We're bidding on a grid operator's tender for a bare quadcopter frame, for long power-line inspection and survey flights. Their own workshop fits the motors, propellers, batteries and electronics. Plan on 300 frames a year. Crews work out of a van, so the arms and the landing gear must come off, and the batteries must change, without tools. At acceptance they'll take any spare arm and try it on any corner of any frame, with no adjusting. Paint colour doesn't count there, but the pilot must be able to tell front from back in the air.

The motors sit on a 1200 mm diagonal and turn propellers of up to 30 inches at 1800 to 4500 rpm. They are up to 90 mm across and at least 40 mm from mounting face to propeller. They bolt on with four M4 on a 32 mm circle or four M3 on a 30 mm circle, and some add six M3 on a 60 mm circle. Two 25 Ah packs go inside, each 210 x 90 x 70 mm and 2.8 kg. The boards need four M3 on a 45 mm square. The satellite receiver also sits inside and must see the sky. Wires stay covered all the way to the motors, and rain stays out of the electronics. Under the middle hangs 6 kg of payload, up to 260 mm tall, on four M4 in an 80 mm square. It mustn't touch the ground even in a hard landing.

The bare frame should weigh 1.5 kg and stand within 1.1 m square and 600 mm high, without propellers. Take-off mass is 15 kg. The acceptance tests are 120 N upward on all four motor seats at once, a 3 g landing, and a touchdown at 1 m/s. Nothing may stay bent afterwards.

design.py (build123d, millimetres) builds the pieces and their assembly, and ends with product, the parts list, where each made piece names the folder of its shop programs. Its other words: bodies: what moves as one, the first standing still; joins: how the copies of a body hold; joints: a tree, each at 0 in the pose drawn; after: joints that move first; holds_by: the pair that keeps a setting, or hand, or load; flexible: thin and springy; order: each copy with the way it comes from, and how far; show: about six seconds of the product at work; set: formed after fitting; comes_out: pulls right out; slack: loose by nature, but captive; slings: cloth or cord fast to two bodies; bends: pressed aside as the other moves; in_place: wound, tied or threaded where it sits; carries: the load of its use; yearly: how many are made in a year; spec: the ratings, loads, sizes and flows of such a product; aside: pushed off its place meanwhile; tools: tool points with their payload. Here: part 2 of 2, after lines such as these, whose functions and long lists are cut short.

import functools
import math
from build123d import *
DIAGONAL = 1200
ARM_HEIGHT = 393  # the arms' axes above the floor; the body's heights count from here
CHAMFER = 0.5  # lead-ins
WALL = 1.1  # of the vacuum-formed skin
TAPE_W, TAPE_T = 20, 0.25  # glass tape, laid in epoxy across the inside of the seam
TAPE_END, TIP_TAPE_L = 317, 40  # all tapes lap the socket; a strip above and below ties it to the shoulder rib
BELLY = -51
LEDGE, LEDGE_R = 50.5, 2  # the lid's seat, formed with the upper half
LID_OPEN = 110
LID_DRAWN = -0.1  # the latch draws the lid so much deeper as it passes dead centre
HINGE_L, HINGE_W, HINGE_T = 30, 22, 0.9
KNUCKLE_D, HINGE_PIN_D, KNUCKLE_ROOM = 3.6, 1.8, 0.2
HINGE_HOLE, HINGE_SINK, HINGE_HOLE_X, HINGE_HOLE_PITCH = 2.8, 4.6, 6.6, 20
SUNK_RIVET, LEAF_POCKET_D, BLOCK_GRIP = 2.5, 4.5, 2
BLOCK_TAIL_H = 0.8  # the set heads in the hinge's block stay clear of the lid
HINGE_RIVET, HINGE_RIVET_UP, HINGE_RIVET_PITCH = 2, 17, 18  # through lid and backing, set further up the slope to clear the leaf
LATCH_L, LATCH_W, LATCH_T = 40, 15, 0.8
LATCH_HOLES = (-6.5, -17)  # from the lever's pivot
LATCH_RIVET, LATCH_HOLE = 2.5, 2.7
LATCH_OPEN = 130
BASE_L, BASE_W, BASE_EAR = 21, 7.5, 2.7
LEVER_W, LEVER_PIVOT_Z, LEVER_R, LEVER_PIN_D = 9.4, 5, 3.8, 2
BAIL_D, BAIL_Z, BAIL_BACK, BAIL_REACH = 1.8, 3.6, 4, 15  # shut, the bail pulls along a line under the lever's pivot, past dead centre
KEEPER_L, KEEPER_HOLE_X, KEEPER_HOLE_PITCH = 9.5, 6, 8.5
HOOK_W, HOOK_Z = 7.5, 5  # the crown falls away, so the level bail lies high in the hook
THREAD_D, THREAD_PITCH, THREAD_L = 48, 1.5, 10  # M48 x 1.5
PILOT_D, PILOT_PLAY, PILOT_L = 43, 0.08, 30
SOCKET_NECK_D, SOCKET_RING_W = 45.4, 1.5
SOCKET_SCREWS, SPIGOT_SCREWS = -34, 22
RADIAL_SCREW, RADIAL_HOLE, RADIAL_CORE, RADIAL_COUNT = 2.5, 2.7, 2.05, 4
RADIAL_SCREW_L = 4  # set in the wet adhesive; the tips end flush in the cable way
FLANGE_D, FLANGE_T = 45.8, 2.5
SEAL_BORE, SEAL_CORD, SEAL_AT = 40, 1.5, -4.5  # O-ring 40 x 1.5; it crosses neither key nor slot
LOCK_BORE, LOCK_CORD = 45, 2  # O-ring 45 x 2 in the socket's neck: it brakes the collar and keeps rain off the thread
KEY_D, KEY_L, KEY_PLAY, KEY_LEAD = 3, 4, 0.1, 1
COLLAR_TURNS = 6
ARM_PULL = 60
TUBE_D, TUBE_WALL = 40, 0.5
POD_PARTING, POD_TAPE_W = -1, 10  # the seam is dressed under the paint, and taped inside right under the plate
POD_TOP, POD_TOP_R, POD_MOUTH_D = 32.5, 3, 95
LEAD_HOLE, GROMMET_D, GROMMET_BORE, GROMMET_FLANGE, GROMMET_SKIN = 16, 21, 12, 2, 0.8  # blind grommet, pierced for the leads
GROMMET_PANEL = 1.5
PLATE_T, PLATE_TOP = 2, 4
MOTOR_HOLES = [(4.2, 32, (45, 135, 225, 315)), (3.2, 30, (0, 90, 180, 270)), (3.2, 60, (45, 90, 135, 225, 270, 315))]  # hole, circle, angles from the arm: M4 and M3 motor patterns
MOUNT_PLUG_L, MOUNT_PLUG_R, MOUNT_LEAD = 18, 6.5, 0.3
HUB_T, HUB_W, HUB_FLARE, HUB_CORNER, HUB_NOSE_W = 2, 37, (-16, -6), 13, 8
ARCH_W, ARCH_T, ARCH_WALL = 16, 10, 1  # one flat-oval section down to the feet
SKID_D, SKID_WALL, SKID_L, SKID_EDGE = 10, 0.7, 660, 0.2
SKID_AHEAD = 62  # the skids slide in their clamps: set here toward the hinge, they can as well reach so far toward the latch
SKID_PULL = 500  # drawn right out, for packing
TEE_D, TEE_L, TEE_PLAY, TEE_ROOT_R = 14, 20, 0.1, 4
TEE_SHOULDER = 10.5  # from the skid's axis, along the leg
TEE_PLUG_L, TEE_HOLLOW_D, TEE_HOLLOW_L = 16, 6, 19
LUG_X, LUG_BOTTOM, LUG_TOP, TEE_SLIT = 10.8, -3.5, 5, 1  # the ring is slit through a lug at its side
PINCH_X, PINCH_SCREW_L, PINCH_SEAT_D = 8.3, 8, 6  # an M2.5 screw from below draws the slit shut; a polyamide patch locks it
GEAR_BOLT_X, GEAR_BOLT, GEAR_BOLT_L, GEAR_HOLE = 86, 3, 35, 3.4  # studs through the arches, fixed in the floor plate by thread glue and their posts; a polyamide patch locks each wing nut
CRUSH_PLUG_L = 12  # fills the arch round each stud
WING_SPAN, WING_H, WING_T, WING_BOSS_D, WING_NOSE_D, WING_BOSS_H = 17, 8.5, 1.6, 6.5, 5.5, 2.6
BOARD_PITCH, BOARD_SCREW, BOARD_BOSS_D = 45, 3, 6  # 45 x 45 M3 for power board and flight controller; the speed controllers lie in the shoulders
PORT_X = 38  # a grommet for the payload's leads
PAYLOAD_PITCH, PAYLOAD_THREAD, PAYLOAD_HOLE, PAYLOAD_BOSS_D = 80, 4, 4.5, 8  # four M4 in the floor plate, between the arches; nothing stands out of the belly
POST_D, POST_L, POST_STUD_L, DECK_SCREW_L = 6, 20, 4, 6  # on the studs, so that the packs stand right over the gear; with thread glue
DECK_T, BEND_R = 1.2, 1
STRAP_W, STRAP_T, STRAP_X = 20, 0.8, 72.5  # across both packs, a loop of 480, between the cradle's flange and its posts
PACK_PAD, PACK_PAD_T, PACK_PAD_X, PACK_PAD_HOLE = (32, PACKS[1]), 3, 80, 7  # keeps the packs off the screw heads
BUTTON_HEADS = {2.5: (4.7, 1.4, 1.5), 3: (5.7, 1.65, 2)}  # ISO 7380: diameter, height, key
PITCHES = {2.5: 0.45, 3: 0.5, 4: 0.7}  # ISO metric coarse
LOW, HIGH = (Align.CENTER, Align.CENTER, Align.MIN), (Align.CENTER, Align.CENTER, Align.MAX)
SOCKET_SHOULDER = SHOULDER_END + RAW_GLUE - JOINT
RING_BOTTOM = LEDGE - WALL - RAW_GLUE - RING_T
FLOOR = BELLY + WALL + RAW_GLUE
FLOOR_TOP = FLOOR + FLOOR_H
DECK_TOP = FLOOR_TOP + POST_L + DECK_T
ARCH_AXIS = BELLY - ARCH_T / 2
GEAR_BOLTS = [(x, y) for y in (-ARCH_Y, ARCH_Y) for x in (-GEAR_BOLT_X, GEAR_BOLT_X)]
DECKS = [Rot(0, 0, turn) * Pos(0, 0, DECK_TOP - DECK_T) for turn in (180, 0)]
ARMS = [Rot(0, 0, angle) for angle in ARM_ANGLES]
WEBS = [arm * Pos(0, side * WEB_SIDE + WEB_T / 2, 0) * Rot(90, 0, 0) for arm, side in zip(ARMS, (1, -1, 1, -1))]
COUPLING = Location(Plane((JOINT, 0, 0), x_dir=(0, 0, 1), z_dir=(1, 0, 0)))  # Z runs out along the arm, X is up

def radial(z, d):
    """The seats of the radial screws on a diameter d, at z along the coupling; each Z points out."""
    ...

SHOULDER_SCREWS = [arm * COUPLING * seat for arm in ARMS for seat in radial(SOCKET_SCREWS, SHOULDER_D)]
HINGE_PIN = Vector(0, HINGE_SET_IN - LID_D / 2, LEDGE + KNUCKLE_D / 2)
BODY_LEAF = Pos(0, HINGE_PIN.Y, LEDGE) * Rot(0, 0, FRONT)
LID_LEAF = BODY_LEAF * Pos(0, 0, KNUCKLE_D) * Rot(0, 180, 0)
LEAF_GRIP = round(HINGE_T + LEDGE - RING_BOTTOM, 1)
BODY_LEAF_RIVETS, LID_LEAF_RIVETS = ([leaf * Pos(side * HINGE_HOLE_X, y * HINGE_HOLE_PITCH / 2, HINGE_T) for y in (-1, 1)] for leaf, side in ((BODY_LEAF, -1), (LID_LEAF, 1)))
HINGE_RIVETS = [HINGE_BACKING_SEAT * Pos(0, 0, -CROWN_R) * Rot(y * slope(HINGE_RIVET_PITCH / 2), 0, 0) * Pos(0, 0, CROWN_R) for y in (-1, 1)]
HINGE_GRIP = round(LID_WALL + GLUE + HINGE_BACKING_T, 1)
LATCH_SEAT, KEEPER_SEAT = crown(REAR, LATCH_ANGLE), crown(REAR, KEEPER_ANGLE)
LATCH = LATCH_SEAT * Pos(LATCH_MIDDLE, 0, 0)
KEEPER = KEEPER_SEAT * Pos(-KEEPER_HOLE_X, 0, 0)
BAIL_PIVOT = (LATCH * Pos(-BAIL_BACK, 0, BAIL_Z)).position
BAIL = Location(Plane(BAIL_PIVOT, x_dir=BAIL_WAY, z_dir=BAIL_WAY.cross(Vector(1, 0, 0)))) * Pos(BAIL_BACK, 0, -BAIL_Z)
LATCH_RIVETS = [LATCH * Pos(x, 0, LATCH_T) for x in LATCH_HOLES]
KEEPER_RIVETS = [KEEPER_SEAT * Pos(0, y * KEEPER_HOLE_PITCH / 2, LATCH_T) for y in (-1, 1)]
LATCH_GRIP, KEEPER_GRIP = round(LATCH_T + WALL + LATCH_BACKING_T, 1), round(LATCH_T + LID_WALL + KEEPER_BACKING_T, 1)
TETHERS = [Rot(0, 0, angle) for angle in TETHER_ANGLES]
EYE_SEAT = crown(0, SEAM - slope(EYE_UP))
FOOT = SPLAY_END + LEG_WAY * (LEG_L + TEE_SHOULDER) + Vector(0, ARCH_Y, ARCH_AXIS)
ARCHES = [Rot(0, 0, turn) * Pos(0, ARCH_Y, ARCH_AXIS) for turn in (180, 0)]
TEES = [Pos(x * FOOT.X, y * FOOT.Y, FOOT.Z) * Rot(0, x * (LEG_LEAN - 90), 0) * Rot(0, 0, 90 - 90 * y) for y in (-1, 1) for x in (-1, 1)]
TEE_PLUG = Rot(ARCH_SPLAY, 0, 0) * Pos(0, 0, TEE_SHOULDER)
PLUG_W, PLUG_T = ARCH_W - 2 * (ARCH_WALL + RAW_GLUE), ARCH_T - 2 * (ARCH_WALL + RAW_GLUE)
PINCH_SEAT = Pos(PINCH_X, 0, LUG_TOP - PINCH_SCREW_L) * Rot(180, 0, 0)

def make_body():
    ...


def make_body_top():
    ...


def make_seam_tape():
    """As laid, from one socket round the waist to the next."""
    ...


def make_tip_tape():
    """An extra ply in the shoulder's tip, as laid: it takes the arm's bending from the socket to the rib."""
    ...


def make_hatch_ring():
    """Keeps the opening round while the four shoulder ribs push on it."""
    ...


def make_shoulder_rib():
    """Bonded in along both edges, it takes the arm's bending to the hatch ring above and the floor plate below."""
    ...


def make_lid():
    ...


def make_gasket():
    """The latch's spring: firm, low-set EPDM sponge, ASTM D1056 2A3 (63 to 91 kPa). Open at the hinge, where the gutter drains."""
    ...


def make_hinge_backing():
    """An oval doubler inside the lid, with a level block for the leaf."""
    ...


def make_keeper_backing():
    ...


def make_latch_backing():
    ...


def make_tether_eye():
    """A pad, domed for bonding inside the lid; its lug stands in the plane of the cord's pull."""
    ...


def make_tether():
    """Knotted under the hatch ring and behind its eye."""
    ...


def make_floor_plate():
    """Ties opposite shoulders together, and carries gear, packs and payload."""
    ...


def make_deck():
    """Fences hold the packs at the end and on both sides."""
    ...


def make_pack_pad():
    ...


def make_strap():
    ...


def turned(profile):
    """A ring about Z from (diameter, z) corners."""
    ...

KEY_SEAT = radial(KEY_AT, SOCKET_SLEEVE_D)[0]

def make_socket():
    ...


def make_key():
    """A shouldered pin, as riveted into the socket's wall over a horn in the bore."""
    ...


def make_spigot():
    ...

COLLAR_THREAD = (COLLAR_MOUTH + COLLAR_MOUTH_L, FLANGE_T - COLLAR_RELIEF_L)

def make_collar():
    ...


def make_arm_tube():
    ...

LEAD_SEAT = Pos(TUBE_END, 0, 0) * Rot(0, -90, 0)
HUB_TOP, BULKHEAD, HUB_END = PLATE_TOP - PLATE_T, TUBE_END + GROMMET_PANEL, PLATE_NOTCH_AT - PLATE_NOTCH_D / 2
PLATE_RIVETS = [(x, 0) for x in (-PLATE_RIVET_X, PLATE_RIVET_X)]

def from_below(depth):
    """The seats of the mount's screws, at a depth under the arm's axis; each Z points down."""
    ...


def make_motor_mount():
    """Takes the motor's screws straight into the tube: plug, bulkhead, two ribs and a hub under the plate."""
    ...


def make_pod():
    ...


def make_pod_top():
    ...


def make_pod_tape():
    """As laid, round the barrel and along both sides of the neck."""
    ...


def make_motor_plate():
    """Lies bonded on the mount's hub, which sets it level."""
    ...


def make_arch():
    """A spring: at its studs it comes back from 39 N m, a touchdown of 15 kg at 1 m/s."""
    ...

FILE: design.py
def make_crush_plug():
    """Filled epoxy, injected through the stud's hole and cured round a waxed pin, so that the wing nut can't flatten the arch."""
    with BuildPart() as plug:
        with BuildSketch(Plane.YZ):
            SlotOverall(ARCH_W - 2 * ARCH_WALL, ARCH_T - 2 * ARCH_WALL)
        extrude(amount=CRUSH_PLUG_L / 2, both=True)
        Hole(GEAR_HOLE / 2)
    return plug.part


def make_skid():
    with BuildPart() as skid:
        with BuildSketch(Plane.XZ):
            Circle(SKID_D / 2)
            Circle(SKID_D / 2 - SKID_WALL, mode=Mode.SUBTRACT)
        extrude(amount=SKID_L / 2, both=True)
        chamfer(skid.edges().filter_by(GeomType.CIRCLE), SKID_EDGE)
    return skid.part


def tee_outline():
    """The ring round the skid, with the lug for its pinch screw and the tongue that meets the arch."""
    corner = Vector(LUG_X, LUG_BOTTOM)
    flank = (corner.normalized() * TEE_D / 2).rotate(Axis.Z, -math.degrees(math.acos(TEE_D / 2 / corner.length)))
    with BuildSketch() as outline:
        Circle(TEE_D / 2)
        Polygon((0, 0), flank, corner, (LUG_X, LUG_TOP), (0, LUG_TOP), align=None)
        Rectangle(ARCH_T, TEE_SHOULDER + TEE_PLUG_L + ARCH_W / 8, align=(Align.CENTER, Align.MIN))
        fillet([v for v in outline.vertices() if 0 < v.Y < TEE_D / 2 and abs(v.X) < TEE_D / 2 - 1], TEE_ROOT_R)
    return outline.sketch


def make_tee():
    """Bonded into the arch, and clamped on the skid."""
    with BuildPart() as tee:
        with BuildSketch(Plane.XZ):
            add(tee_outline())
            Circle((SKID_D + TEE_PLAY) / 2, mode=Mode.SUBTRACT)
        extrude(amount=TEE_L / 2, both=True)
        chamfer(tee.edges().filter_by(GeomType.CIRCLE).filter_by(lambda e: e.is_closed), CHAMFER / 2)
        split(bisect_by=Plane(TEE_PLUG), keep=Keep.BOTTOM)
        with BuildSketch(Plane(TEE_PLUG)):
            SlotOverall(PLUG_W, PLUG_T, rotation=90)
        extrude(amount=TEE_PLUG_L)
        chamfer(tee.faces().sort_by(Axis.Z)[-1].edges(), CHAMFER / 2)
        with Locations(TEE_PLUG * Pos(0, 0, TEE_PLUG_L)):
            Hole(TEE_HOLLOW_D / 2, TEE_HOLLOW_L)
        with Locations(PINCH_SEAT):
            Cylinder(PINCH_SEAT_D / 2, TEE_D, align=LOW, mode=Mode.SUBTRACT)
            Cylinder(RADIAL_HOLE / 2, PINCH_SCREW_L - LUG_TOP, align=HIGH, mode=Mode.SUBTRACT)
            Hole(RADIAL_SCREW / 2, PINCH_SCREW_L + TEE_ROOT_R)
        Box(TEE_D, 2 * TEE_L, TEE_SLIT, align=(Align.MIN, Align.CENTER, Align.CENTER), mode=Mode.SUBTRACT)
    return tee.part


# ---- Bought parts


def make_button_screw(d, length):
    head_d, head_h, key = BUTTON_HEADS[d]
    with BuildPart() as screw:
        with BuildSketch(Plane.XZ):
            with BuildLine():
                side = Polyline((0.65 * key, head_h), (0, head_h), (0, -length), (0.38 * d, -length), (d / 2, 0.12 * d - length), (d / 2, 0), (head_d / 2, 0), (head_d / 2, 0.15 * head_h))
                RadiusArc(side @ 1, side @ 0, -0.6 * head_d)
            make_face()
        revolve(axis=Axis.Z)
        with BuildSketch(Plane.XY.offset(head_h)):
            RegularPolygon(key / 2, 6, major_radius=False)
        extrude(amount=-0.7 * head_h, mode=Mode.SUBTRACT)
    return screw.part


def make_rivet(d, grip):
    head_r, head_h = 0.875 * d, 0.6 * d
    with BuildPart() as rivet:
        with BuildSketch(Plane.XZ):
            with BuildLine():
                Polyline((head_r, 0), (d / 2, 0), (d / 2, -grip), (head_r, -grip))
                TangentArc((0, -grip - head_h), (head_r, -grip), tangent=(1, 0))
                TangentArc((0, head_h), (head_r, 0), tangent=(1, 0))
                Line((0, head_h), (0, -grip - head_h))
            make_face()
        revolve(axis=Axis.Z)
    return rivet.part


def make_sunk_rivet(grip, tail_h=SUNK_RIVET / 2):
    """As set: its head flush in the countersink."""
    sunk, tail = (HINGE_SINK - SUNK_RIVET) / 2, 1.5 * SUNK_RIVET
    return turned([(0, 0), (HINGE_SINK, 0), (SUNK_RIVET, -sunk), (SUNK_RIVET, -grip), (tail, -grip), (tail, -grip - tail_h), (0, -grip - tail_h)])


def make_grommet(panel):
    with BuildPart() as grommet:
        with Locations((0, 0, GROMMET_FLANGE / 2), (0, 0, -panel - GROMMET_FLANGE / 2)):
            Cylinder(GROMMET_D / 2, GROMMET_FLANGE)
        fillet(grommet.edges().filter_by(GeomType.CIRCLE), 0.4 * GROMMET_FLANGE)
        Cylinder(LEAD_HOLE / 2, panel, align=HIGH)
        with Locations((0, 0, GROMMET_FLANGE - GROMMET_SKIN)):
            Cylinder(GROMMET_BORE / 2, GROMMET_D, align=HIGH, mode=Mode.SUBTRACT)
    return grommet.part


def make_o_ring(bore, cord):
    with BuildPart() as seal:
        Torus((bore + cord) / 2, cord / 2)
    return seal.part


def make_gear_bolt():
    with BuildPart() as stud:
        Cylinder(GEAR_BOLT / 2, GEAR_BOLT_L, align=HIGH)
        chamfer(stud.edges().sort_by(Axis.Z)[0], 0.12 * GEAR_BOLT)
    return stud.part


def make_post():
    with BuildPart() as post:
        Cylinder(POST_D / 2, POST_L, align=LOW)
        Hole(GEAR_BOLT / 2)
    return post.part


def make_wing_nut():
    with BuildPart() as nut:
        with BuildSketch(Plane.XZ) as wing:
            with BuildLine():
                Polyline((0.55 * GEAR_BOLT, 0.15 * WING_BOSS_H), (0.3 * WING_SPAN, 0.25 * WING_BOSS_H), (WING_SPAN / 2, 0.6 * WING_H), (WING_SPAN / 2, WING_H), (0.34 * WING_SPAN, WING_H), (WING_NOSE_D / 2, 0.95 * WING_BOSS_H), (0.55 * GEAR_BOLT, 0.95 * WING_BOSS_H), close=True)
            make_face()
            fillet([v for v in wing.vertices() if v.Y > WING_BOSS_H], 0.06 * WING_SPAN)
            mirror(about=Plane.YZ)
        extrude(amount=WING_T / 2, both=True)
        Cone(WING_BOSS_D / 2, WING_NOSE_D / 2, WING_BOSS_H, align=LOW)
        Hole(GEAR_BOLT / 2)
    return nut.part


def hinge_leaf(side, knuckles):
    """A leaf with its back on z = 0, reaching along X to one side of the pin."""
    with BuildPart() as leaf:
        with Locations((side * (HINGE_W + KNUCKLE_D + 2 * KNUCKLE_ROOM) / 4, 0, 0)):
            Box((HINGE_W - KNUCKLE_D) / 2 - KNUCKLE_ROOM, HINGE_L, HINGE_T, align=LOW)
        with BuildSketch(*[Plane.XZ.offset(k * HINGE_L / 3) for k in knuckles]):
            with Locations((0, KNUCKLE_D / 2)):
                Circle(KNUCKLE_D / 2)
            with Locations((side * KNUCKLE_D / 2, HINGE_T / 2)):
                Rectangle(KNUCKLE_D, HINGE_T)
        extrude(amount=HINGE_L / 6 - KNUCKLE_ROOM / 2 * (side > 0), both=True)
        with Locations(*[(side * HINGE_HOLE_X, y * HINGE_HOLE_PITCH / 2, HINGE_T) for y in (-1, 1)]):
            CounterSinkHole(HINGE_HOLE / 2, HINGE_SINK / 2, counter_sink_angle=90)
    return leaf.part


def make_body_leaf():
    with BuildPart() as leaf:
        add(hinge_leaf(-1, (-1, 1)))
        with Locations(Location((0, 0, KNUCKLE_D / 2), (90, 0, 0))):
            Cylinder(HINGE_PIN_D / 2, HINGE_L)
    return leaf.part


def make_lid_leaf():
    with BuildPart() as leaf:
        add(hinge_leaf(1, (0,)))
        with Locations(Location((0, 0, KNUCKLE_D / 2), (90, 0, 0))):
            Hole(HINGE_PIN_D / 2 + 0.03)
    return leaf.part


LEVER_PIVOT = Location((0, 0, LEVER_PIVOT_Z), (90, 0, 0))


def make_latch_base():
    with BuildPart() as base:
        with Locations(((BASE_EAR - BASE_L) / 2, 0, 0)):
            Box(BASE_L + BASE_EAR, BASE_W, LATCH_T, align=LOW)
        fillet(base.edges().filter_by(Axis.Z).group_by(Axis.X)[0], BASE_W / 3)
        with BuildSketch(Plane.XZ):  # two ears carry the pivot
            with Locations((0, LEVER_PIVOT_Z)):
                Circle(BASE_EAR)
                Rectangle(2 * BASE_EAR, LEVER_PIVOT_Z, align=(Align.CENTER, Align.MAX))
        extrude(amount=BASE_W / 2, both=True)
        with Locations((0, 0, LATCH_T)):
            Box(LATCH_L, BASE_W - 2 * LATCH_T, LATCH_L, align=LOW, mode=Mode.SUBTRACT)
        with Locations(*[(x, 0) for x in LATCH_HOLES]):
            Hole(LATCH_HOLE / 2)
        with Locations(LEVER_PIVOT):
            Cylinder(LEVER_PIN_D / 2, LEVER_W + 1.4)
            with Locations((0, 0, -LEVER_W / 2 - 0.4), (0, 0, LEVER_W / 2 + 0.4)):
                Cylinder(0.8 * LEVER_PIN_D, 0.6)
    return base.part


def make_latch_lever():
    top, tail = LEVER_PIVOT_Z + LEVER_R, BAIL_REACH - LATCH_L
    with BuildPart() as lever:
        with BuildSketch(Plane.XZ):  # the flanges, deep at the pivots
            with Locations((0, LEVER_PIVOT_Z)):
                Circle(LEVER_R)
            with Locations((-BAIL_BACK, BAIL_Z)):
                Circle(BAIL_D / 2 + LATCH_T)
            with Locations((0.72 * tail, top - LATCH_T)):
                Circle(LATCH_T)
            make_hull()
        extrude(amount=LEVER_W / 2, both=True)
        with Locations((0, 0, top - LATCH_T)):
            Box(2 * LATCH_L, LEVER_W - 2 * LATCH_T, LATCH_L, align=HIGH, mode=Mode.SUBTRACT)
        with Locations((LATCH_L / 2, 0, top)):
            Box(LATCH_L, LEVER_W - 2 * LATCH_T, 4 * LATCH_T, mode=Mode.SUBTRACT)
        with BuildSketch(Plane.XZ):  # the finger tab
            Polygon((0.7 * tail, top), (0.85 * tail, top), (tail, top + 2 * LATCH_T), (tail, top + LATCH_T), (0.85 * tail, top - LATCH_T), (0.7 * tail, top - LATCH_T), align=None)
        extrude(amount=LEVER_W / 2, both=True)
        fillet(lever.edges().filter_by(Axis.Z).group_by(Axis.X)[0], LEVER_W / 7)
        with Locations(LEVER_PIVOT):
            Hole(LEVER_PIN_D / 2 + 0.05)
        with Locations(Location((-BAIL_BACK, 0, BAIL_Z), (90, 0, 0))):
            Hole(BAIL_D / 2 + 0.05)
    return lever.part


def make_latch_bail():
    """Its ends turn in through the lever's flanges."""
    side, inner, end = (LATCH_W - BAIL_D) / 2, LEVER_W / 2 - LATCH_T, BAIL_REACH - BAIL_D / 2
    with BuildPart() as bail:
        with BuildLine(Plane.XY.offset(BAIL_Z)) as path:
            FilletPolyline((-BAIL_BACK - BAIL_D / 2, -side), (end, -side), (end, side), (-BAIL_BACK - BAIL_D / 2, side), radius=1.3 * BAIL_D)
        with BuildSketch(Plane(path.line @ 0, x_dir=(0, 1, 0), z_dir=(1, 0, 0))):
            Circle(BAIL_D / 2)
        sweep(path=path.line)
        with Locations(*[Location((-BAIL_BACK, y * (side + inner) / 2, BAIL_Z), (90, 0, 0)) for y in (-1, 1)]):
            Cylinder(BAIL_D / 2, side - inner)
    return bail.part


def make_keeper():
    top = BAIL_Z + 0.75 * BAIL_D
    with BuildPart() as keeper:
        with Locations((KEEPER_L / 2 + 0.1, 0, 0)):
            Box(KEEPER_L - 0.2, LATCH_W, LATCH_T, align=LOW)
        fillet(keeper.edges().filter_by(Axis.Z), 1.5 * LATCH_T)
        with BuildSketch(Plane.XZ):  # the hook curls over the bail
            with BuildLine():
                inside = Polyline((LATCH_T, 0), (LATCH_T, LATCH_T), (0, LATCH_T), (0, top))
                curl = TangentArc(inside @ 1, (BAIL_D, top + BAIL_D), tangent=(0, 1))
                tip = Line(curl @ 1, (BAIL_D, top + BAIL_D + LATCH_T))
                back = TangentArc(tip @ 1, (-LATCH_T, top), tangent=(-1, 0))
                outside = Line(back @ 1, (-LATCH_T, LATCH_T))
                TangentArc(outside @ 1, (0, 0), tangent=(0, -1))
                Line((0, 0), inside @ 0)
            make_face()
        extrude(amount=HOOK_W / 2, both=True)
        with Locations(*[(KEEPER_HOLE_X, y * KEEPER_HOLE_PITCH / 2) for y in (-1, 1)]):
            Hole(LATCH_HOLE / 2)
    return keeper.part


CENTRE = Pos(0, 0, ARM_HEIGHT)
COUPLINGS = [CENTRE * arm * COUPLING for arm in ARMS]
PODS = [CENTRE * arm * Pos(DIAGONAL / 2, 0, 0) for arm in ARMS]
UPSIDE_DOWN = Rot(180, 0, 0)

if __name__ == "__main__":
    socket, spigot, collar, key = make_socket(), make_spigot(), make_collar(), make_key()
    o_ring, lock_ring = make_o_ring(SEAL_BORE, SEAL_CORD), make_o_ring(LOCK_BORE, LOCK_CORD)
    tube, mount, motor_plate, grommet = make_arm_tube(), make_motor_mount(), make_motor_plate(), make_grommet(GROMMET_PANEL)
    pod, pod_top, pod_tape, seam_tape, shoulder_rib = make_pod(), make_pod_top(), make_pod_tape(), make_seam_tape(), make_shoulder_rib()
    arch, skid, tee, pinch_screw = make_arch(), make_skid(), make_tee(), make_button_screw(RADIAL_SCREW, PINCH_SCREW_L)
    post, deck, strap, pack_pad = make_post(), make_deck(), make_strap(), make_pack_pad()
    gear_bolt, wing_nut = make_gear_bolt(), make_wing_nut()
    leaf_rivet, block_rivet, plate_rivet = make_sunk_rivet(LEAF_GRIP), make_sunk_rivet(BLOCK_GRIP, BLOCK_TAIL_H), make_sunk_rivet(PLATE_T + HUB_T)
    radial_screw, deck_screw = make_button_screw(RADIAL_SCREW, RADIAL_SCREW_L), make_button_screw(GEAR_BOLT, DECK_SCREW_L)
    hinge_rivet, latch_rivet, keeper_rivet = make_rivet(HINGE_RIVET, HINGE_GRIP), make_rivet(LATCH_RIVET, LATCH_GRIP), make_rivet(LATCH_RIVET, KEEPER_GRIP)
    tether, tether_eye = make_tether(), make_tether_eye()
    tip_tape, crush_plug = make_tip_tape(), make_crush_plug()
    assembly = Compound(children=[
        CENTRE * make_body(),  # Body-1
        CENTRE * make_body_top(),  # Body top-1
        *[CENTRE * Rot(0, 0, 90 * k) * seam_tape for k in range(4)],  # Seam tape
        *[CENTRE * arm * Rot(roll, 0, 0) * tip_tape for roll in (180, 0) for arm in ARMS],  # Tip tape
        *[CENTRE * place * shoulder_rib for place in WEBS],  # Shoulder rib
        CENTRE * Pos(0, 0, RING_BOTTOM) * make_hatch_ring(),  # Hatch ring-1
        CENTRE * Pos(0, 0, FLOOR) * make_floor_plate(),  # Floor plate-1
        CENTRE * Pos(PORT_X, 0, BELLY) * UPSIDE_DOWN * make_grommet(WALL),  # Belly grommet-1
        *[CENTRE * Pos(x, y, FLOOR_TOP) * post for x, y in GEAR_BOLTS],  # Deck post
        *[CENTRE * place * deck for place in DECKS],  # Deck
        *[CENTRE * Pos(x, y, DECK_TOP) * deck_screw for x, y in GEAR_BOLTS],  # Deck screw
        *[CENTRE * place * Pos(STRAP_X, 0, 0) * strap for place in DECKS],  # Battery strap
        *[CENTRE * place * Pos(PACK_PAD_X, 0, DECK_T) * pack_pad for place in DECKS],  # Pack pad
        CENTRE * Pos(0, 0, LEDGE) * make_gasket(),  # Gasket-1
        CENTRE * make_lid(),  # Lid-1
        CENTRE * BODY_LEAF * make_body_leaf(),  # Body leaf-1
        CENTRE * LID_LEAF * make_lid_leaf(),  # Lid leaf-1
        *[CENTRE * place * leaf_rivet for place in BODY_LEAF_RIVETS],  # Leaf rivet
        *[CENTRE * place * block_rivet for place in LID_LEAF_RIVETS],  # Block rivet
        CENTRE * make_hinge_backing(),  # Hinge backing-1
        *[CENTRE * place * hinge_rivet for place in HINGE_RIVETS],  # Hinge rivet
        CENTRE * LATCH * make_latch_base(),  # Latch base-1
        CENTRE * LATCH * make_latch_lever(),  # Latch lever-1
        CENTRE * BAIL * make_latch_bail(),  # Latch bail-1
        CENTRE * LATCH_SEAT * make_latch_backing(),  # Latch backing-1
        *[CENTRE * place * latch_rivet for place in LATCH_RIVETS],  # Latch rivet
        CENTRE * KEEPER * make_keeper(),  # Keeper-1
        CENTRE * KEEPER_SEAT * make_keeper_backing(),  # Keeper backing-1
        *[CENTRE * place * keeper_rivet for place in KEEPER_RIVETS],  # Keeper rivet

        *[CENTRE * place * EYE_SEAT * tether_eye for place in TETHERS],  # Tether eye
        *[CENTRE * place * tether for place in TETHERS],  # Tether
        *[place * socket for place in COUPLINGS],  # Socket
        *[CENTRE * seat * radial_screw for seat in SHOULDER_SCREWS],  # Socket screw
        *[place * Pos(0, 0, SOCKET_SHOULDER + SOCKET_RING_W + LOCK_CORD / 2) * lock_ring for place in COUPLINGS],  # Lock ring
        *[place * spigot for place in COUPLINGS],  # Spigot
        *[place * KEY_SEAT * key for place in COUPLINGS],  # Key
        *[place * Pos(0, 0, SEAL_AT) * o_ring for place in COUPLINGS],  # O-ring
        *[place * collar for place in COUPLINGS],  # Collar
        *[place * seat * radial_screw for place in COUPLINGS for seat in radial(SPIGOT_SCREWS, TUBE_D)],  # Spigot screw
        *[place * Pos(0, 0, FLANGE_T) * tube for place in COUPLINGS],  # Arm tube
        *[place * pod for place in PODS],  # Pod
        *[place * pod_top for place in PODS],  # Pod top
        *[place * pod_tape for place in PODS],  # Pod tape
        *[place * mount for place in PODS],  # Motor mount
        *[place * seat * radial_screw for place in PODS for seat in from_below(TUBE_D / 2)],  # Mount screw
        *[place * Pos(0, 0, HUB_TOP) * motor_plate for place in PODS],  # Motor plate
        *[place * Pos(x, y, PLATE_TOP) * plate_rivet for place in PODS for x, y in PLATE_RIVETS],  # Plate rivet
        *[place * LEAD_SEAT * grommet for place in PODS],  # Grommet
        *[CENTRE * place * arch for place in ARCHES],  # Arch
        *[CENTRE * Pos(x, y, ARCH_AXIS) * crush_plug for x, y in GEAR_BOLTS],  # Crush plug
        *[CENTRE * Pos(x, y, FLOOR_TOP + POST_STUD_L) * gear_bolt for x, y in GEAR_BOLTS],  # Gear bolt
        *[CENTRE * Pos(x, y, ARCH_AXIS - ARCH_T / 2) * UPSIDE_DOWN * wing_nut for x, y in GEAR_BOLTS],  # Wing nut
        *[CENTRE * place * tee for place in TEES],  # Tee
        *[CENTRE * place * PINCH_SEAT * pinch_screw for place in TEES],  # Skid screw
        *[CENTRE * Pos(x, -SKID_AHEAD, FOOT.Z) * skid for x in (-FOOT.X, FOOT.X)],  # Skid
    ])


def copies(piece, count, first=1):
    return [f"{piece}-{k}" for k in range(first, first + count)]


def world(point):
    """A point of the body, counted from the floor."""
    return tuple(Vector(point) + CENTRE.position)


def way(place, direction=(0, 0, 1)):
    return tuple((place * Pos(direction)).position - place.position)


def put(names, direction, travel):
    return {"put": names if isinstance(names, list) else [names], "from": direction, "travel": travel}


def thread(male, d, pitch, start, end):
    return {"male": male, "d": d, "pitch": pitch, "from": (0, 0, start), "to": (0, 0, end)}


UP, DOWN, ACROSS, BACK = (0, 0, 1), (0, 0, -1), (1, 0, 0), (0, 1, 0)
CORNERS = ("front left", "front right", "rear right", "rear left")
TUBES = copies("Arm tube", 4)
POD_COPIES = copies("Pod", 4)
POD_TOPS = copies("Pod top", 4)
HALVES, SIDES = ("Body-1", "Body top-1"), ("left", "right")
WHITE, RED, BLACK = "#f2f3f1 gloss paint", "#e01b1b gloss paint", "#1b1b1c paint"
CARBON, BLACK_ANODISED, BLACK_STAINLESS = "#1b1b1c plastic", "#1d1d1f anodised aluminium", "#1d1d1f stainless steel"
SKIN, LAMINATE, ALUMINIUM, SHEET_ALLOY, SPRING_ALLOY = "ASA", "phenolic laminate", "aluminium 6061-T6", "aluminium 5052-H32", "aluminium 7075-T6"
STAINLESS = "stainless steel 304"
HINGE = {"bought": "brass butt hinge 30 x 22 x 0.9, 2 screws a leaf, 1.5 kg a pair", "material": "brass", "finish": "brass"}
TOGGLE = {"bought": "toggle latch 40 x 15, wire bail, zinc steel, 200 N", "material": "zinc steel", "finish": "zinc steel"}
UNSCREWED = 360 * COLLAR_TURNS
CARRIED_OFF = 360 * ARM_PULL / THREAD_PITCH
DEAD_CENTRE = {"latch": 20, "bail": 14, "lid": LID_DRAWN}
BAIL_FREE, UNLATCHED = {"latch": 90, "bail": 72, "lid": 0}, {"latch": LATCH_OPEN, "bail": 200}


def couplings(collar, arm):
    return {f"{corner} {part}": value for corner in CORNERS for part, value in (("collar", collar), ("arm", arm))}


def skids(travel):
    return {f"{side} skid": travel for side in SIDES}


def radial_steps(piece, k):
    """The four screws round one half of coupling k, each from its own side."""
    return [put(name, way(COUPLINGS[k] * seat), 3 * RADIAL_SCREW_L) for name, seat in zip(copies(piece, RADIAL_COUNT, RADIAL_COUNT * k + 1), radial(0, TUBE_D))]


def socket_steps(k):
    """Socket k gets its key from inside; the shoulder then covers the riveted end."""
    n, out = k + 1, way(COUPLINGS[k])
    return [
        {"group": f"socket {n}", "steps": [{"put": [f"Socket-{n}"]}, {"put": [f"Key-{n}"], "path": [(0, 0, -3 * KEY_L), way(COUPLINGS[k], (0, 0, PILOT_L))]}]},
        put(f"@socket {n}", out, ARM_PULL),
        *radial_steps("Socket screw", k),
        put(f"Lock ring-{n}", out, 2 * THREAD_L),
    ]


def arch_steps(k):
    """The tees are bonded in with the arch on a jig, so that their bores line up."""
    return [
        {"put": [f"Arch-{k + 1}"]},
        {"put": copies("Crush plug", 2, 2 * k + 1), "in_place": "poured"},
        *[put(f"Tee-{n + 1}", way(TEES[n] * TEE_PLUG, DOWN), 2 * TEE_PLUG_L) for n in (2 * k, 2 * k + 1)],
    ]


def deck_steps(n):
    return [
        {"group": f"deck {n}", "steps": [{"put": [f"Deck-{n}"]}, put(f"Pack pad-{n}", UP, 20), {"put": [f"Battery strap-{n}"], "in_place": "threaded"}]},
        put(f"@deck {n}", UP, 120),
    ]


def arm_steps(k):
    """Arm k is built on the bench, then plugged in and drawn home by its collar."""
    n, out, back = k + 1, way(COUPLINGS[k]), way(COUPLINGS[k], DOWN)
    return [
        {"group": f"mount {n}", "steps": [{"put": [f"Motor mount-{n}"]}, put(f"Grommet-{n}", back, 2 * MOUNT_PLUG_L)]},
        {"group": f"pod {n}", "steps": [{"put": [POD_COPIES[k]]}, put(f"Pod tape-{n}", UP, 2 * POD_TAPE_W)]},
        {"group": f"arm {n}", "steps": [
            {"put": [f"Spigot-{n}"]},
            put(f"O-ring-{n}", back, PILOT_L),
            put(f"Collar-{n}", out, ARM_PULL),
            put(TUBES[k], out, ARM_PULL),
            *radial_steps("Spigot screw", k),
            put(f"@mount {n}", out, 2 * MOUNT_PLUG_L),
            put(copies("Mount screw", 2, 2 * k + 1), DOWN, 3 * RADIAL_SCREW_L),
            put(f"Motor plate-{n}", UP, POD_TOP),
            put(copies("Plate rivet", 2, 2 * k + 1), UP, POD_TOP),
            put(f"@pod {n}", DOWN, 2 * POD_TOP),
            put(POD_TOPS[k], UP, 2 * POD_TOP),
        ]},
        put(f"@arm {n}", out, ARM_PULL),
    ]


product = {
    "name": "1200 mm quadcopter airframe",
    "yearly": 300,
    "pieces": {
        "Body": {"folder": "body", "material": SKIN, "finish": WHITE},  # the front half of body and lid is masked off and sprayed red; a piece shows only one colour here
        "Body top": {"folder": "body_top", "material": SKIN, "finish": WHITE},
        "Shoulder rib": {"folder": "shoulder_rib", "material": SHEET_ALLOY, "finish": "aluminium"},
        "Hatch ring": {"folder": "hatch_ring", "material": ALUMINIUM, "finish": "aluminium"},
        "Floor plate": {"folder": "floor_plate", "material": SPRING_ALLOY, "finish": "aluminium"},
        "Deck": {"folder": "deck", "material": SHEET_ALLOY, "finish": "aluminium"},
        "Pack pad": {"folder": "pack_pad", "material": "foam", "finish": "black foam"},
        "Gasket": {"folder": "gasket", "material": "foam", "finish": "white foam"},
        "Lid": {"folder": "lid", "material": SKIN, "finish": WHITE},
        "Hinge backing": {"folder": "hinge_backing", "material": "PA12", "finish": "white plastic"},
        "Latch backing": {"folder": "latch_backing", "material": "PA12", "finish": "white plastic"},
        "Keeper backing": {"folder": "keeper_backing", "material": "PA12", "finish": "white plastic"},
        "Tether eye": {"folder": "tether_eye", "material": "PA12", "finish": "white plastic"},
        "Socket": {"folder": "socket", "material": ALUMINIUM, "finish": BLACK_ANODISED, "threads": [thread(True, THREAD_D, THREAD_PITCH, 0, -THREAD_L)]},
        "Key": {"folder": "key", "material": STAINLESS, "finish": "stainless steel", "set": True},
        "Spigot": {"folder": "spigot", "material": ALUMINIUM, "finish": BLACK_ANODISED},
        "Collar": {"folder": "collar", "material": ALUMINIUM, "finish": BLACK_ANODISED, "threads": [thread(False, THREAD_D, THREAD_PITCH, *COLLAR_THREAD)]},
        "Arm tube": {"folder": "arm_tube", "material": ALUMINIUM, "finish": WHITE},
        "Pod": {"folder": "pod", "material": SKIN, "finish": WHITE, "inside": CARBON},
        "Pod top": {"folder": "pod_top", "material": SKIN, "finish": WHITE, "inside": CARBON},
        "Motor mount": {"folder": "motor_mount", "material": ALUMINIUM, "finish": BLACK_ANODISED},
        "Motor plate": {"folder": "motor_plate", "material": LAMINATE, "finish": CARBON},
        "Arch": {"folder": "arch", "material": SPRING_ALLOY, "finish": BLACK},
        "Tee": {"folder": "tee", "material": ALUMINIUM, "finish": "aluminium"},
        "Skid": {"folder": "skid", "material": SPRING_ALLOY, "finish": BLACK_ANODISED},
        "Deck post": {"bought": f"aluminium round spacer M{GEAR_BOLT} x {POST_L}, threaded, outside {POST_D}", "material": "aluminium", "finish": "aluminium", "grams": 1.2, "threads": [thread(False, GEAR_BOLT, PITCHES[GEAR_BOLT], 0, POST_L)]},
        "Deck screw": {"bought": f"ISO7380 M{GEAR_BOLT}x{DECK_SCREW_L}", "finish": "stainless steel"},
        "Seam tape": {"bought": f"woven glass tape {TAPE_W} mm, 200 g/m2", "material": "fabric", "finish": "white fabric", "grams": 4, "flexible": True},  # with its resin
        "Tip tape": {"bought": f"woven glass tape {TAPE_W} mm, 200 g/m2, {TIP_TAPE_L} long", "material": "fabric", "finish": "white fabric", "grams": 0.34, "flexible": True},
        "Pod tape": {"bought": f"woven glass tape {POD_TAPE_W} mm, 200 g/m2, black", "material": "fabric", "finish": "black fabric", "grams": 1.3, "flexible": True},
        "Battery strap": {"bought": "hook-and-loop strap with buckle 20 x 700", "material": "fabric", "finish": "black fabric", "grams": 7, "flexible": True},
        "Tether": {"bought": "braided polyester cord 1.5 mm", "material": "fabric", "finish": "black fabric", "grams": 0.6, "flexible": True},
        "Body leaf": {**HINGE, "grams": 3.9},
        "Lid leaf": {**HINGE, "grams": 2.9},
        "Leaf rivet": {"bought": f"countersunk rivet DIN661 {SUNK_RIVET} x 6", "material": "aluminium", "finish": "aluminium", "grams": 0.1, "set": True},
        "Block rivet": {"bought": f"countersunk rivet DIN661 {SUNK_RIVET} x 4", "material": "aluminium", "finish": "aluminium", "grams": 0.07, "set": True},
        "Plate rivet": {"bought": f"countersunk rivet DIN661 {SUNK_RIVET} x 8", "material": "aluminium", "finish": BLACK_ANODISED, "grams": 0.12, "set": True},
        "Hinge rivet": {"bought": f"RIVET {HINGE_RIVET}x{HINGE_GRIP:g}", "material": "aluminium", "finish": RED},  # in the lid's red half
        "Latch base": {**TOGGLE, "grams": 1.8},
        "Latch lever": {**TOGGLE, "grams": 2.5},
        "Latch bail": {**TOGGLE, "grams": 1.1},
        "Latch rivet": {"bought": f"RIVET {LATCH_RIVET}x{LATCH_GRIP:g}", "material": "aluminium", "finish": "aluminium"},
        "Keeper": {"bought": "catch plate for toggle latch 40, 15 wide, zinc steel, 250 N", "material": "zinc steel", "finish": "zinc steel", "grams": 1.1},
        "Keeper rivet": {"bought": f"RIVET {LATCH_RIVET}x{KEEPER_GRIP:g}", "material": "aluminium", "finish": "aluminium"},
        **{name: {"bought": f"ISO7380 M{RADIAL_SCREW}x{RADIAL_SCREW_L}", "finish": BLACK_STAINLESS} for name in ("Socket screw", "Spigot screw", "Mount screw")},
        "O-ring": {"bought": f"ORING {SEAL_BORE}x{SEAL_CORD}", "material": "rubber NBR"},
        "Lock ring": {"bought": f"ORING {LOCK_BORE}x{LOCK_CORD}", "material": "rubber NBR"},
        "Grommet": {"bought": "rubber grommet, blind, for a 16 mm hole, 16 x 12, 1.5 mm panel", "material": "rubber", "finish": "black rubber", "grams": 1.5, "flexible": True},
        "Belly grommet": {"bought": "rubber grommet, blind, for a 16 mm hole, 16 x 12, 1 mm panel", "material": "rubber", "finish": "black rubber", "grams": 1.4, "flexible": True},
        "Crush plug": {"bought": "syntactic epoxy potting paste, 0.7 g/cm3, 50 MPa", "material": "epoxy resin", "finish": "grey plastic", "grams": 0.77},
        "Gear bolt": {"bought": f"ROD M{GEAR_BOLT}x{GEAR_BOLT_L}", "finish": BLACK_STAINLESS},
        "Wing nut": {"bought": "wing nut, American form, M3, span 17, steel", "material": "mild steel", "finish": "zinc steel", "grams": 1.1, "threads": [thread(False, GEAR_BOLT, PITCHES[GEAR_BOLT], 0, WING_BOSS_H)]},
        "Skid screw": {"bought": f"ISO7380 M{RADIAL_SCREW}x{PINCH_SCREW_L}", "finish": "stainless steel"},
    },
    "bodies": {
        "frame": ["Body-1"],
        "lid": ["Lid-1", "Lid leaf-1", *copies("Block rivet", 2), "Hinge backing-1", *copies("Hinge rivet", 2), "Keeper-1", "Keeper backing-1", *copies("Keeper rivet", 2), *copies("Tether eye", 2)],
        "lever": ["Latch lever-1"],
        "bail": ["Latch bail-1"],
        **{f"{corner} arm": [
            *[f"{piece}-{k + 1}" for piece in ("Spigot", "O-ring", "Motor mount", "Motor plate", "Grommet", "Pod tape")], TUBES[k], POD_COPIES[k], POD_TOPS[k],
            *copies("Spigot screw", RADIAL_COUNT, RADIAL_COUNT * k + 1), *copies("Mount screw", 2, 2 * k + 1), *copies("Plate rivet", 2, 2 * k + 1),
        ] for k, corner in enumerate(CORNERS)},
        **{f"{corner} collar": [f"Collar-{k + 1}"] for k, corner in enumerate(CORNERS)},
        **{f"{side} skid": [f"Skid-{k + 1}"] for k, side in enumerate(SIDES)},
    },
    "joins": [
        [*HALVES, "glue"],
        *[[name, half, "glue"] for piece in ("Seam tape", "Shoulder rib", "Socket") for name in copies(piece, 4) for half in HALVES],
        *[[name, other, "glue"] for name in copies("Shoulder rib", 4) for other in ("Floor plate-1", "Hatch ring-1")],
        *[[f"Tip tape-{4 * side + n}", other, "glue"] for side, half in enumerate(HALVES) for n in range(1, 5) for other in (half, f"Shoulder rib-{n}", f"Socket-{n}")],
        *[[f"Seam tape-{k + 1}", f"Socket-{n % 4 + 1}", "glue"] for k in range(4) for n in (k, k + 1)],
        ["Floor plate-1", "Body-1", "glue"],
        *[[name, "Body top-1", "glue"] for name in ("Hatch ring-1", "Latch backing-1", "Gasket-1")],
        *[[f"Pack pad-{n}", f"Deck-{n}", "glue"] for n in (1, 2)],
        *[[name, "Lid-1", "glue"] for name in ("Hinge backing-1", "Keeper backing-1", *copies("Tether eye", 2))],
        *[[f"Key-{k + 1}", f"Socket-{k + 1}", "stake"] for k in range(4)],
        *[[name, TUBES[k], "glue"] for k in range(4) for name in (f"Spigot-{k + 1}", f"Motor mount-{k + 1}", POD_COPIES[k], POD_TOPS[k])],
        *[[f"Motor plate-{k + 1}", name, "glue"] for k in range(4) for name in (f"Motor mount-{k + 1}", POD_TOPS[k])],
        *[[POD_COPIES[k], POD_TOPS[k], "glue"] for k in range(4)],
        *[[f"Pod tape-{k + 1}", name, "glue"] for k in range(4) for name in (POD_COPIES[k], POD_TOPS[k])],
        *[[f"{piece}-{k + 1}", f"Arch-{k // 2 + 1}", "glue"] for piece in ("Tee", "Crush plug") for k in range(4)],
    ],
    "joints": [
        {"name": "latch", "type": "hinge", "on": "frame", "moves": "lever", "at": world((LATCH * LEVER_PIVOT).position), "axis": ACROSS, "range": [0, LATCH_OPEN], "after": {"bail": 140}, "holds_by": ["Latch bail-1", "Keeper-1"]},
        # The bail is loose once the lever is up; shut, it is drawn tight
        {"name": "bail", "type": "hinge", "on": "lever", "moves": "bail", "at": world(BAIL_PIVOT), "axis": (-1, 0, 0), "slack": True},
        {"name": "lid", "type": "hinge", "on": "frame", "moves": "lid", "at": world(HINGE_PIN), "axis": ACROSS, "range": [LID_DRAWN, LID_OPEN], "after": UNLATCHED, "holds_by": "hand"},
        *[{"name": f"{corner} arm", "type": "slide", "on": "frame", "moves": f"{corner} arm", "at": tuple(place.position), "axis": way(place), "range": [0, ARM_PULL], "comes_out": True, "after": {f"{corner} collar": CARRIED_OFF}, "holds_by": [f"Collar-{k + 1}", f"Spigot-{k + 1}"]} for k, (corner, place) in enumerate(zip(CORNERS, COUPLINGS))],
        *[{"name": f"{corner} collar", "type": "screw", "on": "frame", "moves": f"{corner} collar", "at": tuple(place.position), "axis": way(place), "pitch": THREAD_PITCH, "range": [0, CARRIED_OFF], "comes_out": True, "holds_by": [f"Lock ring-{k + 1}", f"Collar-{k + 1}"]} for k, (corner, place) in enumerate(zip(CORNERS, COUPLINGS))],
        # With its two pinch screws eased, a skid slides to either side and pulls out
        *[{"name": f"{side} skid", "type": "slide", "on": "frame", "moves": f"{side} skid", "at": world(TEES[k].position), "axis": BACK, "range": [0, SKID_PULL], "comes_out": True, "holds_by": [f"Tee-{k + 1}", f"Skid-{k + 1}"]} for k, side in enumerate(SIDES)],
    ],
    "bends": [["Gasket-1", "Lid-1"]],
    "slings": [[name, "frame", "lid"] for name in copies("Tether", 2)],  # they stop the lid's own swing and the wind; the thin dome gives under a hand's push
    "order": [
        {"put": ["Body-1"]},
        {"group": "floor", "steps": [{"put": ["Floor plate-1"]}, put(copies("Gear bolt", 4), UP, GEAR_BOLT_L), put(copies("Deck post", 4), UP, POST_L)]},
        put("@floor", UP, 80),
        put("Belly grommet-1", UP, 60),
        put(copies("Tip tape", 4), UP, 60),
        put(copies("Shoulder rib", 4), UP, 60),
        put(copies("Seam tape", 4), UP, 2 * TAPE_W),
        {"group": "top", "steps": [{"put": ["Body top-1"]}, put("Hatch ring-1", DOWN, 60), put("Latch backing-1", DOWN, 60), put(copies("Tip tape", 4, 5), DOWN, 60)]},
        put("@top", UP, 60),
        *[step for k in range(4) for step in socket_steps(k)],
        *[step for k in range(2) for step in ({"group": f"arch {k + 1}", "steps": arch_steps(k)}, put(f"@arch {k + 1}", DOWN, GEAR_BOLT_L))],
        put(copies("Wing nut", 4), DOWN, GEAR_BOLT_L),
        put(copies("Skid", 2), BACK, SKID_PULL),
        *[put(f"Skid screw-{k + 1}", way(TEES[k] * PINCH_SEAT), 2 * PINCH_SCREW_L) for k in range(4)],
        *deck_steps(1),
        *deck_steps(2),
        put(copies("Deck screw", 4), UP, 120),
        put(["Latch base-1", "Latch lever-1", "Latch bail-1"], way(LATCH), 20),
        put(copies("Latch rivet", 2), way(LATCH, DOWN), 10),
        put("Gasket-1", UP, 30),
        {"group": "hinge", "steps": [
            {"put": ["Body leaf-1", "Lid leaf-1"]},
            put("Hinge backing-1", UP, 10),
            put(copies("Block rivet", 2), UP, 15),
        ]},
        put("@hinge", UP, 30),
        put(copies("Leaf rivet", 2), DOWN, 10),
        {"group": "lid", "steps": [
            {"put": ["Lid-1"]},
            put("Keeper backing-1", way(KEEPER, DOWN), 20),
            *[put(f"Tether eye-{k + 1}", way(place * EYE_SEAT, DOWN), 20) for k, place in enumerate(TETHERS)],
            put("Keeper-1", way(KEEPER), 20),
            put(copies("Keeper rivet", 2), way(KEEPER), 10),
        ]},
        {**put("@lid", UP, 30), "aside": {"Latch bail-1": (0, 25, 0)}},
        *[put(f"Hinge rivet-{k + 1}", way(seat), 10) for k, seat in enumerate(HINGE_RIVETS)],
        {"put": copies("Tether", 2), "in_place": "tied"},
        *[step for k in range(4) for step in arm_steps(k)],
    ],
    "show": [
        {"move": DEAD_CENTRE, "seconds": 0.1},
        {"move": BAIL_FREE, "seconds": 0.2},
        {"move": UNLATCHED, "seconds": 0.3},
        {"move": {"lid": LID_OPEN}, "seconds": 0.8},
        {"move": couplings(UNSCREWED, 0), "seconds": 0.7},
        {"move": couplings(CARRIED_OFF, ARM_PULL), "seconds": 0.7},
        {"move": skids(2 * SKID_AHEAD), "seconds": 0.6},
        {"move": couplings(UNSCREWED, 0), "seconds": 0.7},
        {"move": {**couplings(0, 0), **skids(0)}, "seconds": 0.7},
        {"move": {"lid": 0}, "seconds": 0.8},
        {"move": BAIL_FREE, "seconds": 0.3},
        {"move": DEAD_CENTRE, "seconds": 0.2},
        {"move": {"latch": 0, "bail": 0, "lid": 0}, "seconds": 0.1},
    ],
    "tools": [{"on": "Body-1", "at": world((0, 0, BELLY)), "payload_kg": 6}],
    "carries": [{"on": ["Floor plate-1"], "newtons": 60}, {"on": copies("Deck", 2), "newtons": 55}],  # the rated payload, and two 25 Ah packs
    "spec": {
        "grams": 1770,  # in aluminium and ASA; the buyer asks for 1500, which takes carbon
        "size": [956, 956, 515],
        "loads": [
            {"on": "Motor plate-1", "newtons": 120, "way": UP},  # short proof load, on all four arms together, through the motors' rigid bases; in hover, at 40 N, a plate rises about 3.5 mm
            {"on": "Tee-1", "newtons": 110, "way": UP},  # one foot's share of a landing of 15 kg at 3 g
        ],
        "mates": [*[["Motor plate-1", f"PCD {circle}"] for _, circle, _ in MOTOR_HOLES], *[["Floor plate-1", f"holes {pitch}"] for pitch in (PAYLOAD_PITCH, BOARD_PITCH)]],
    },
}
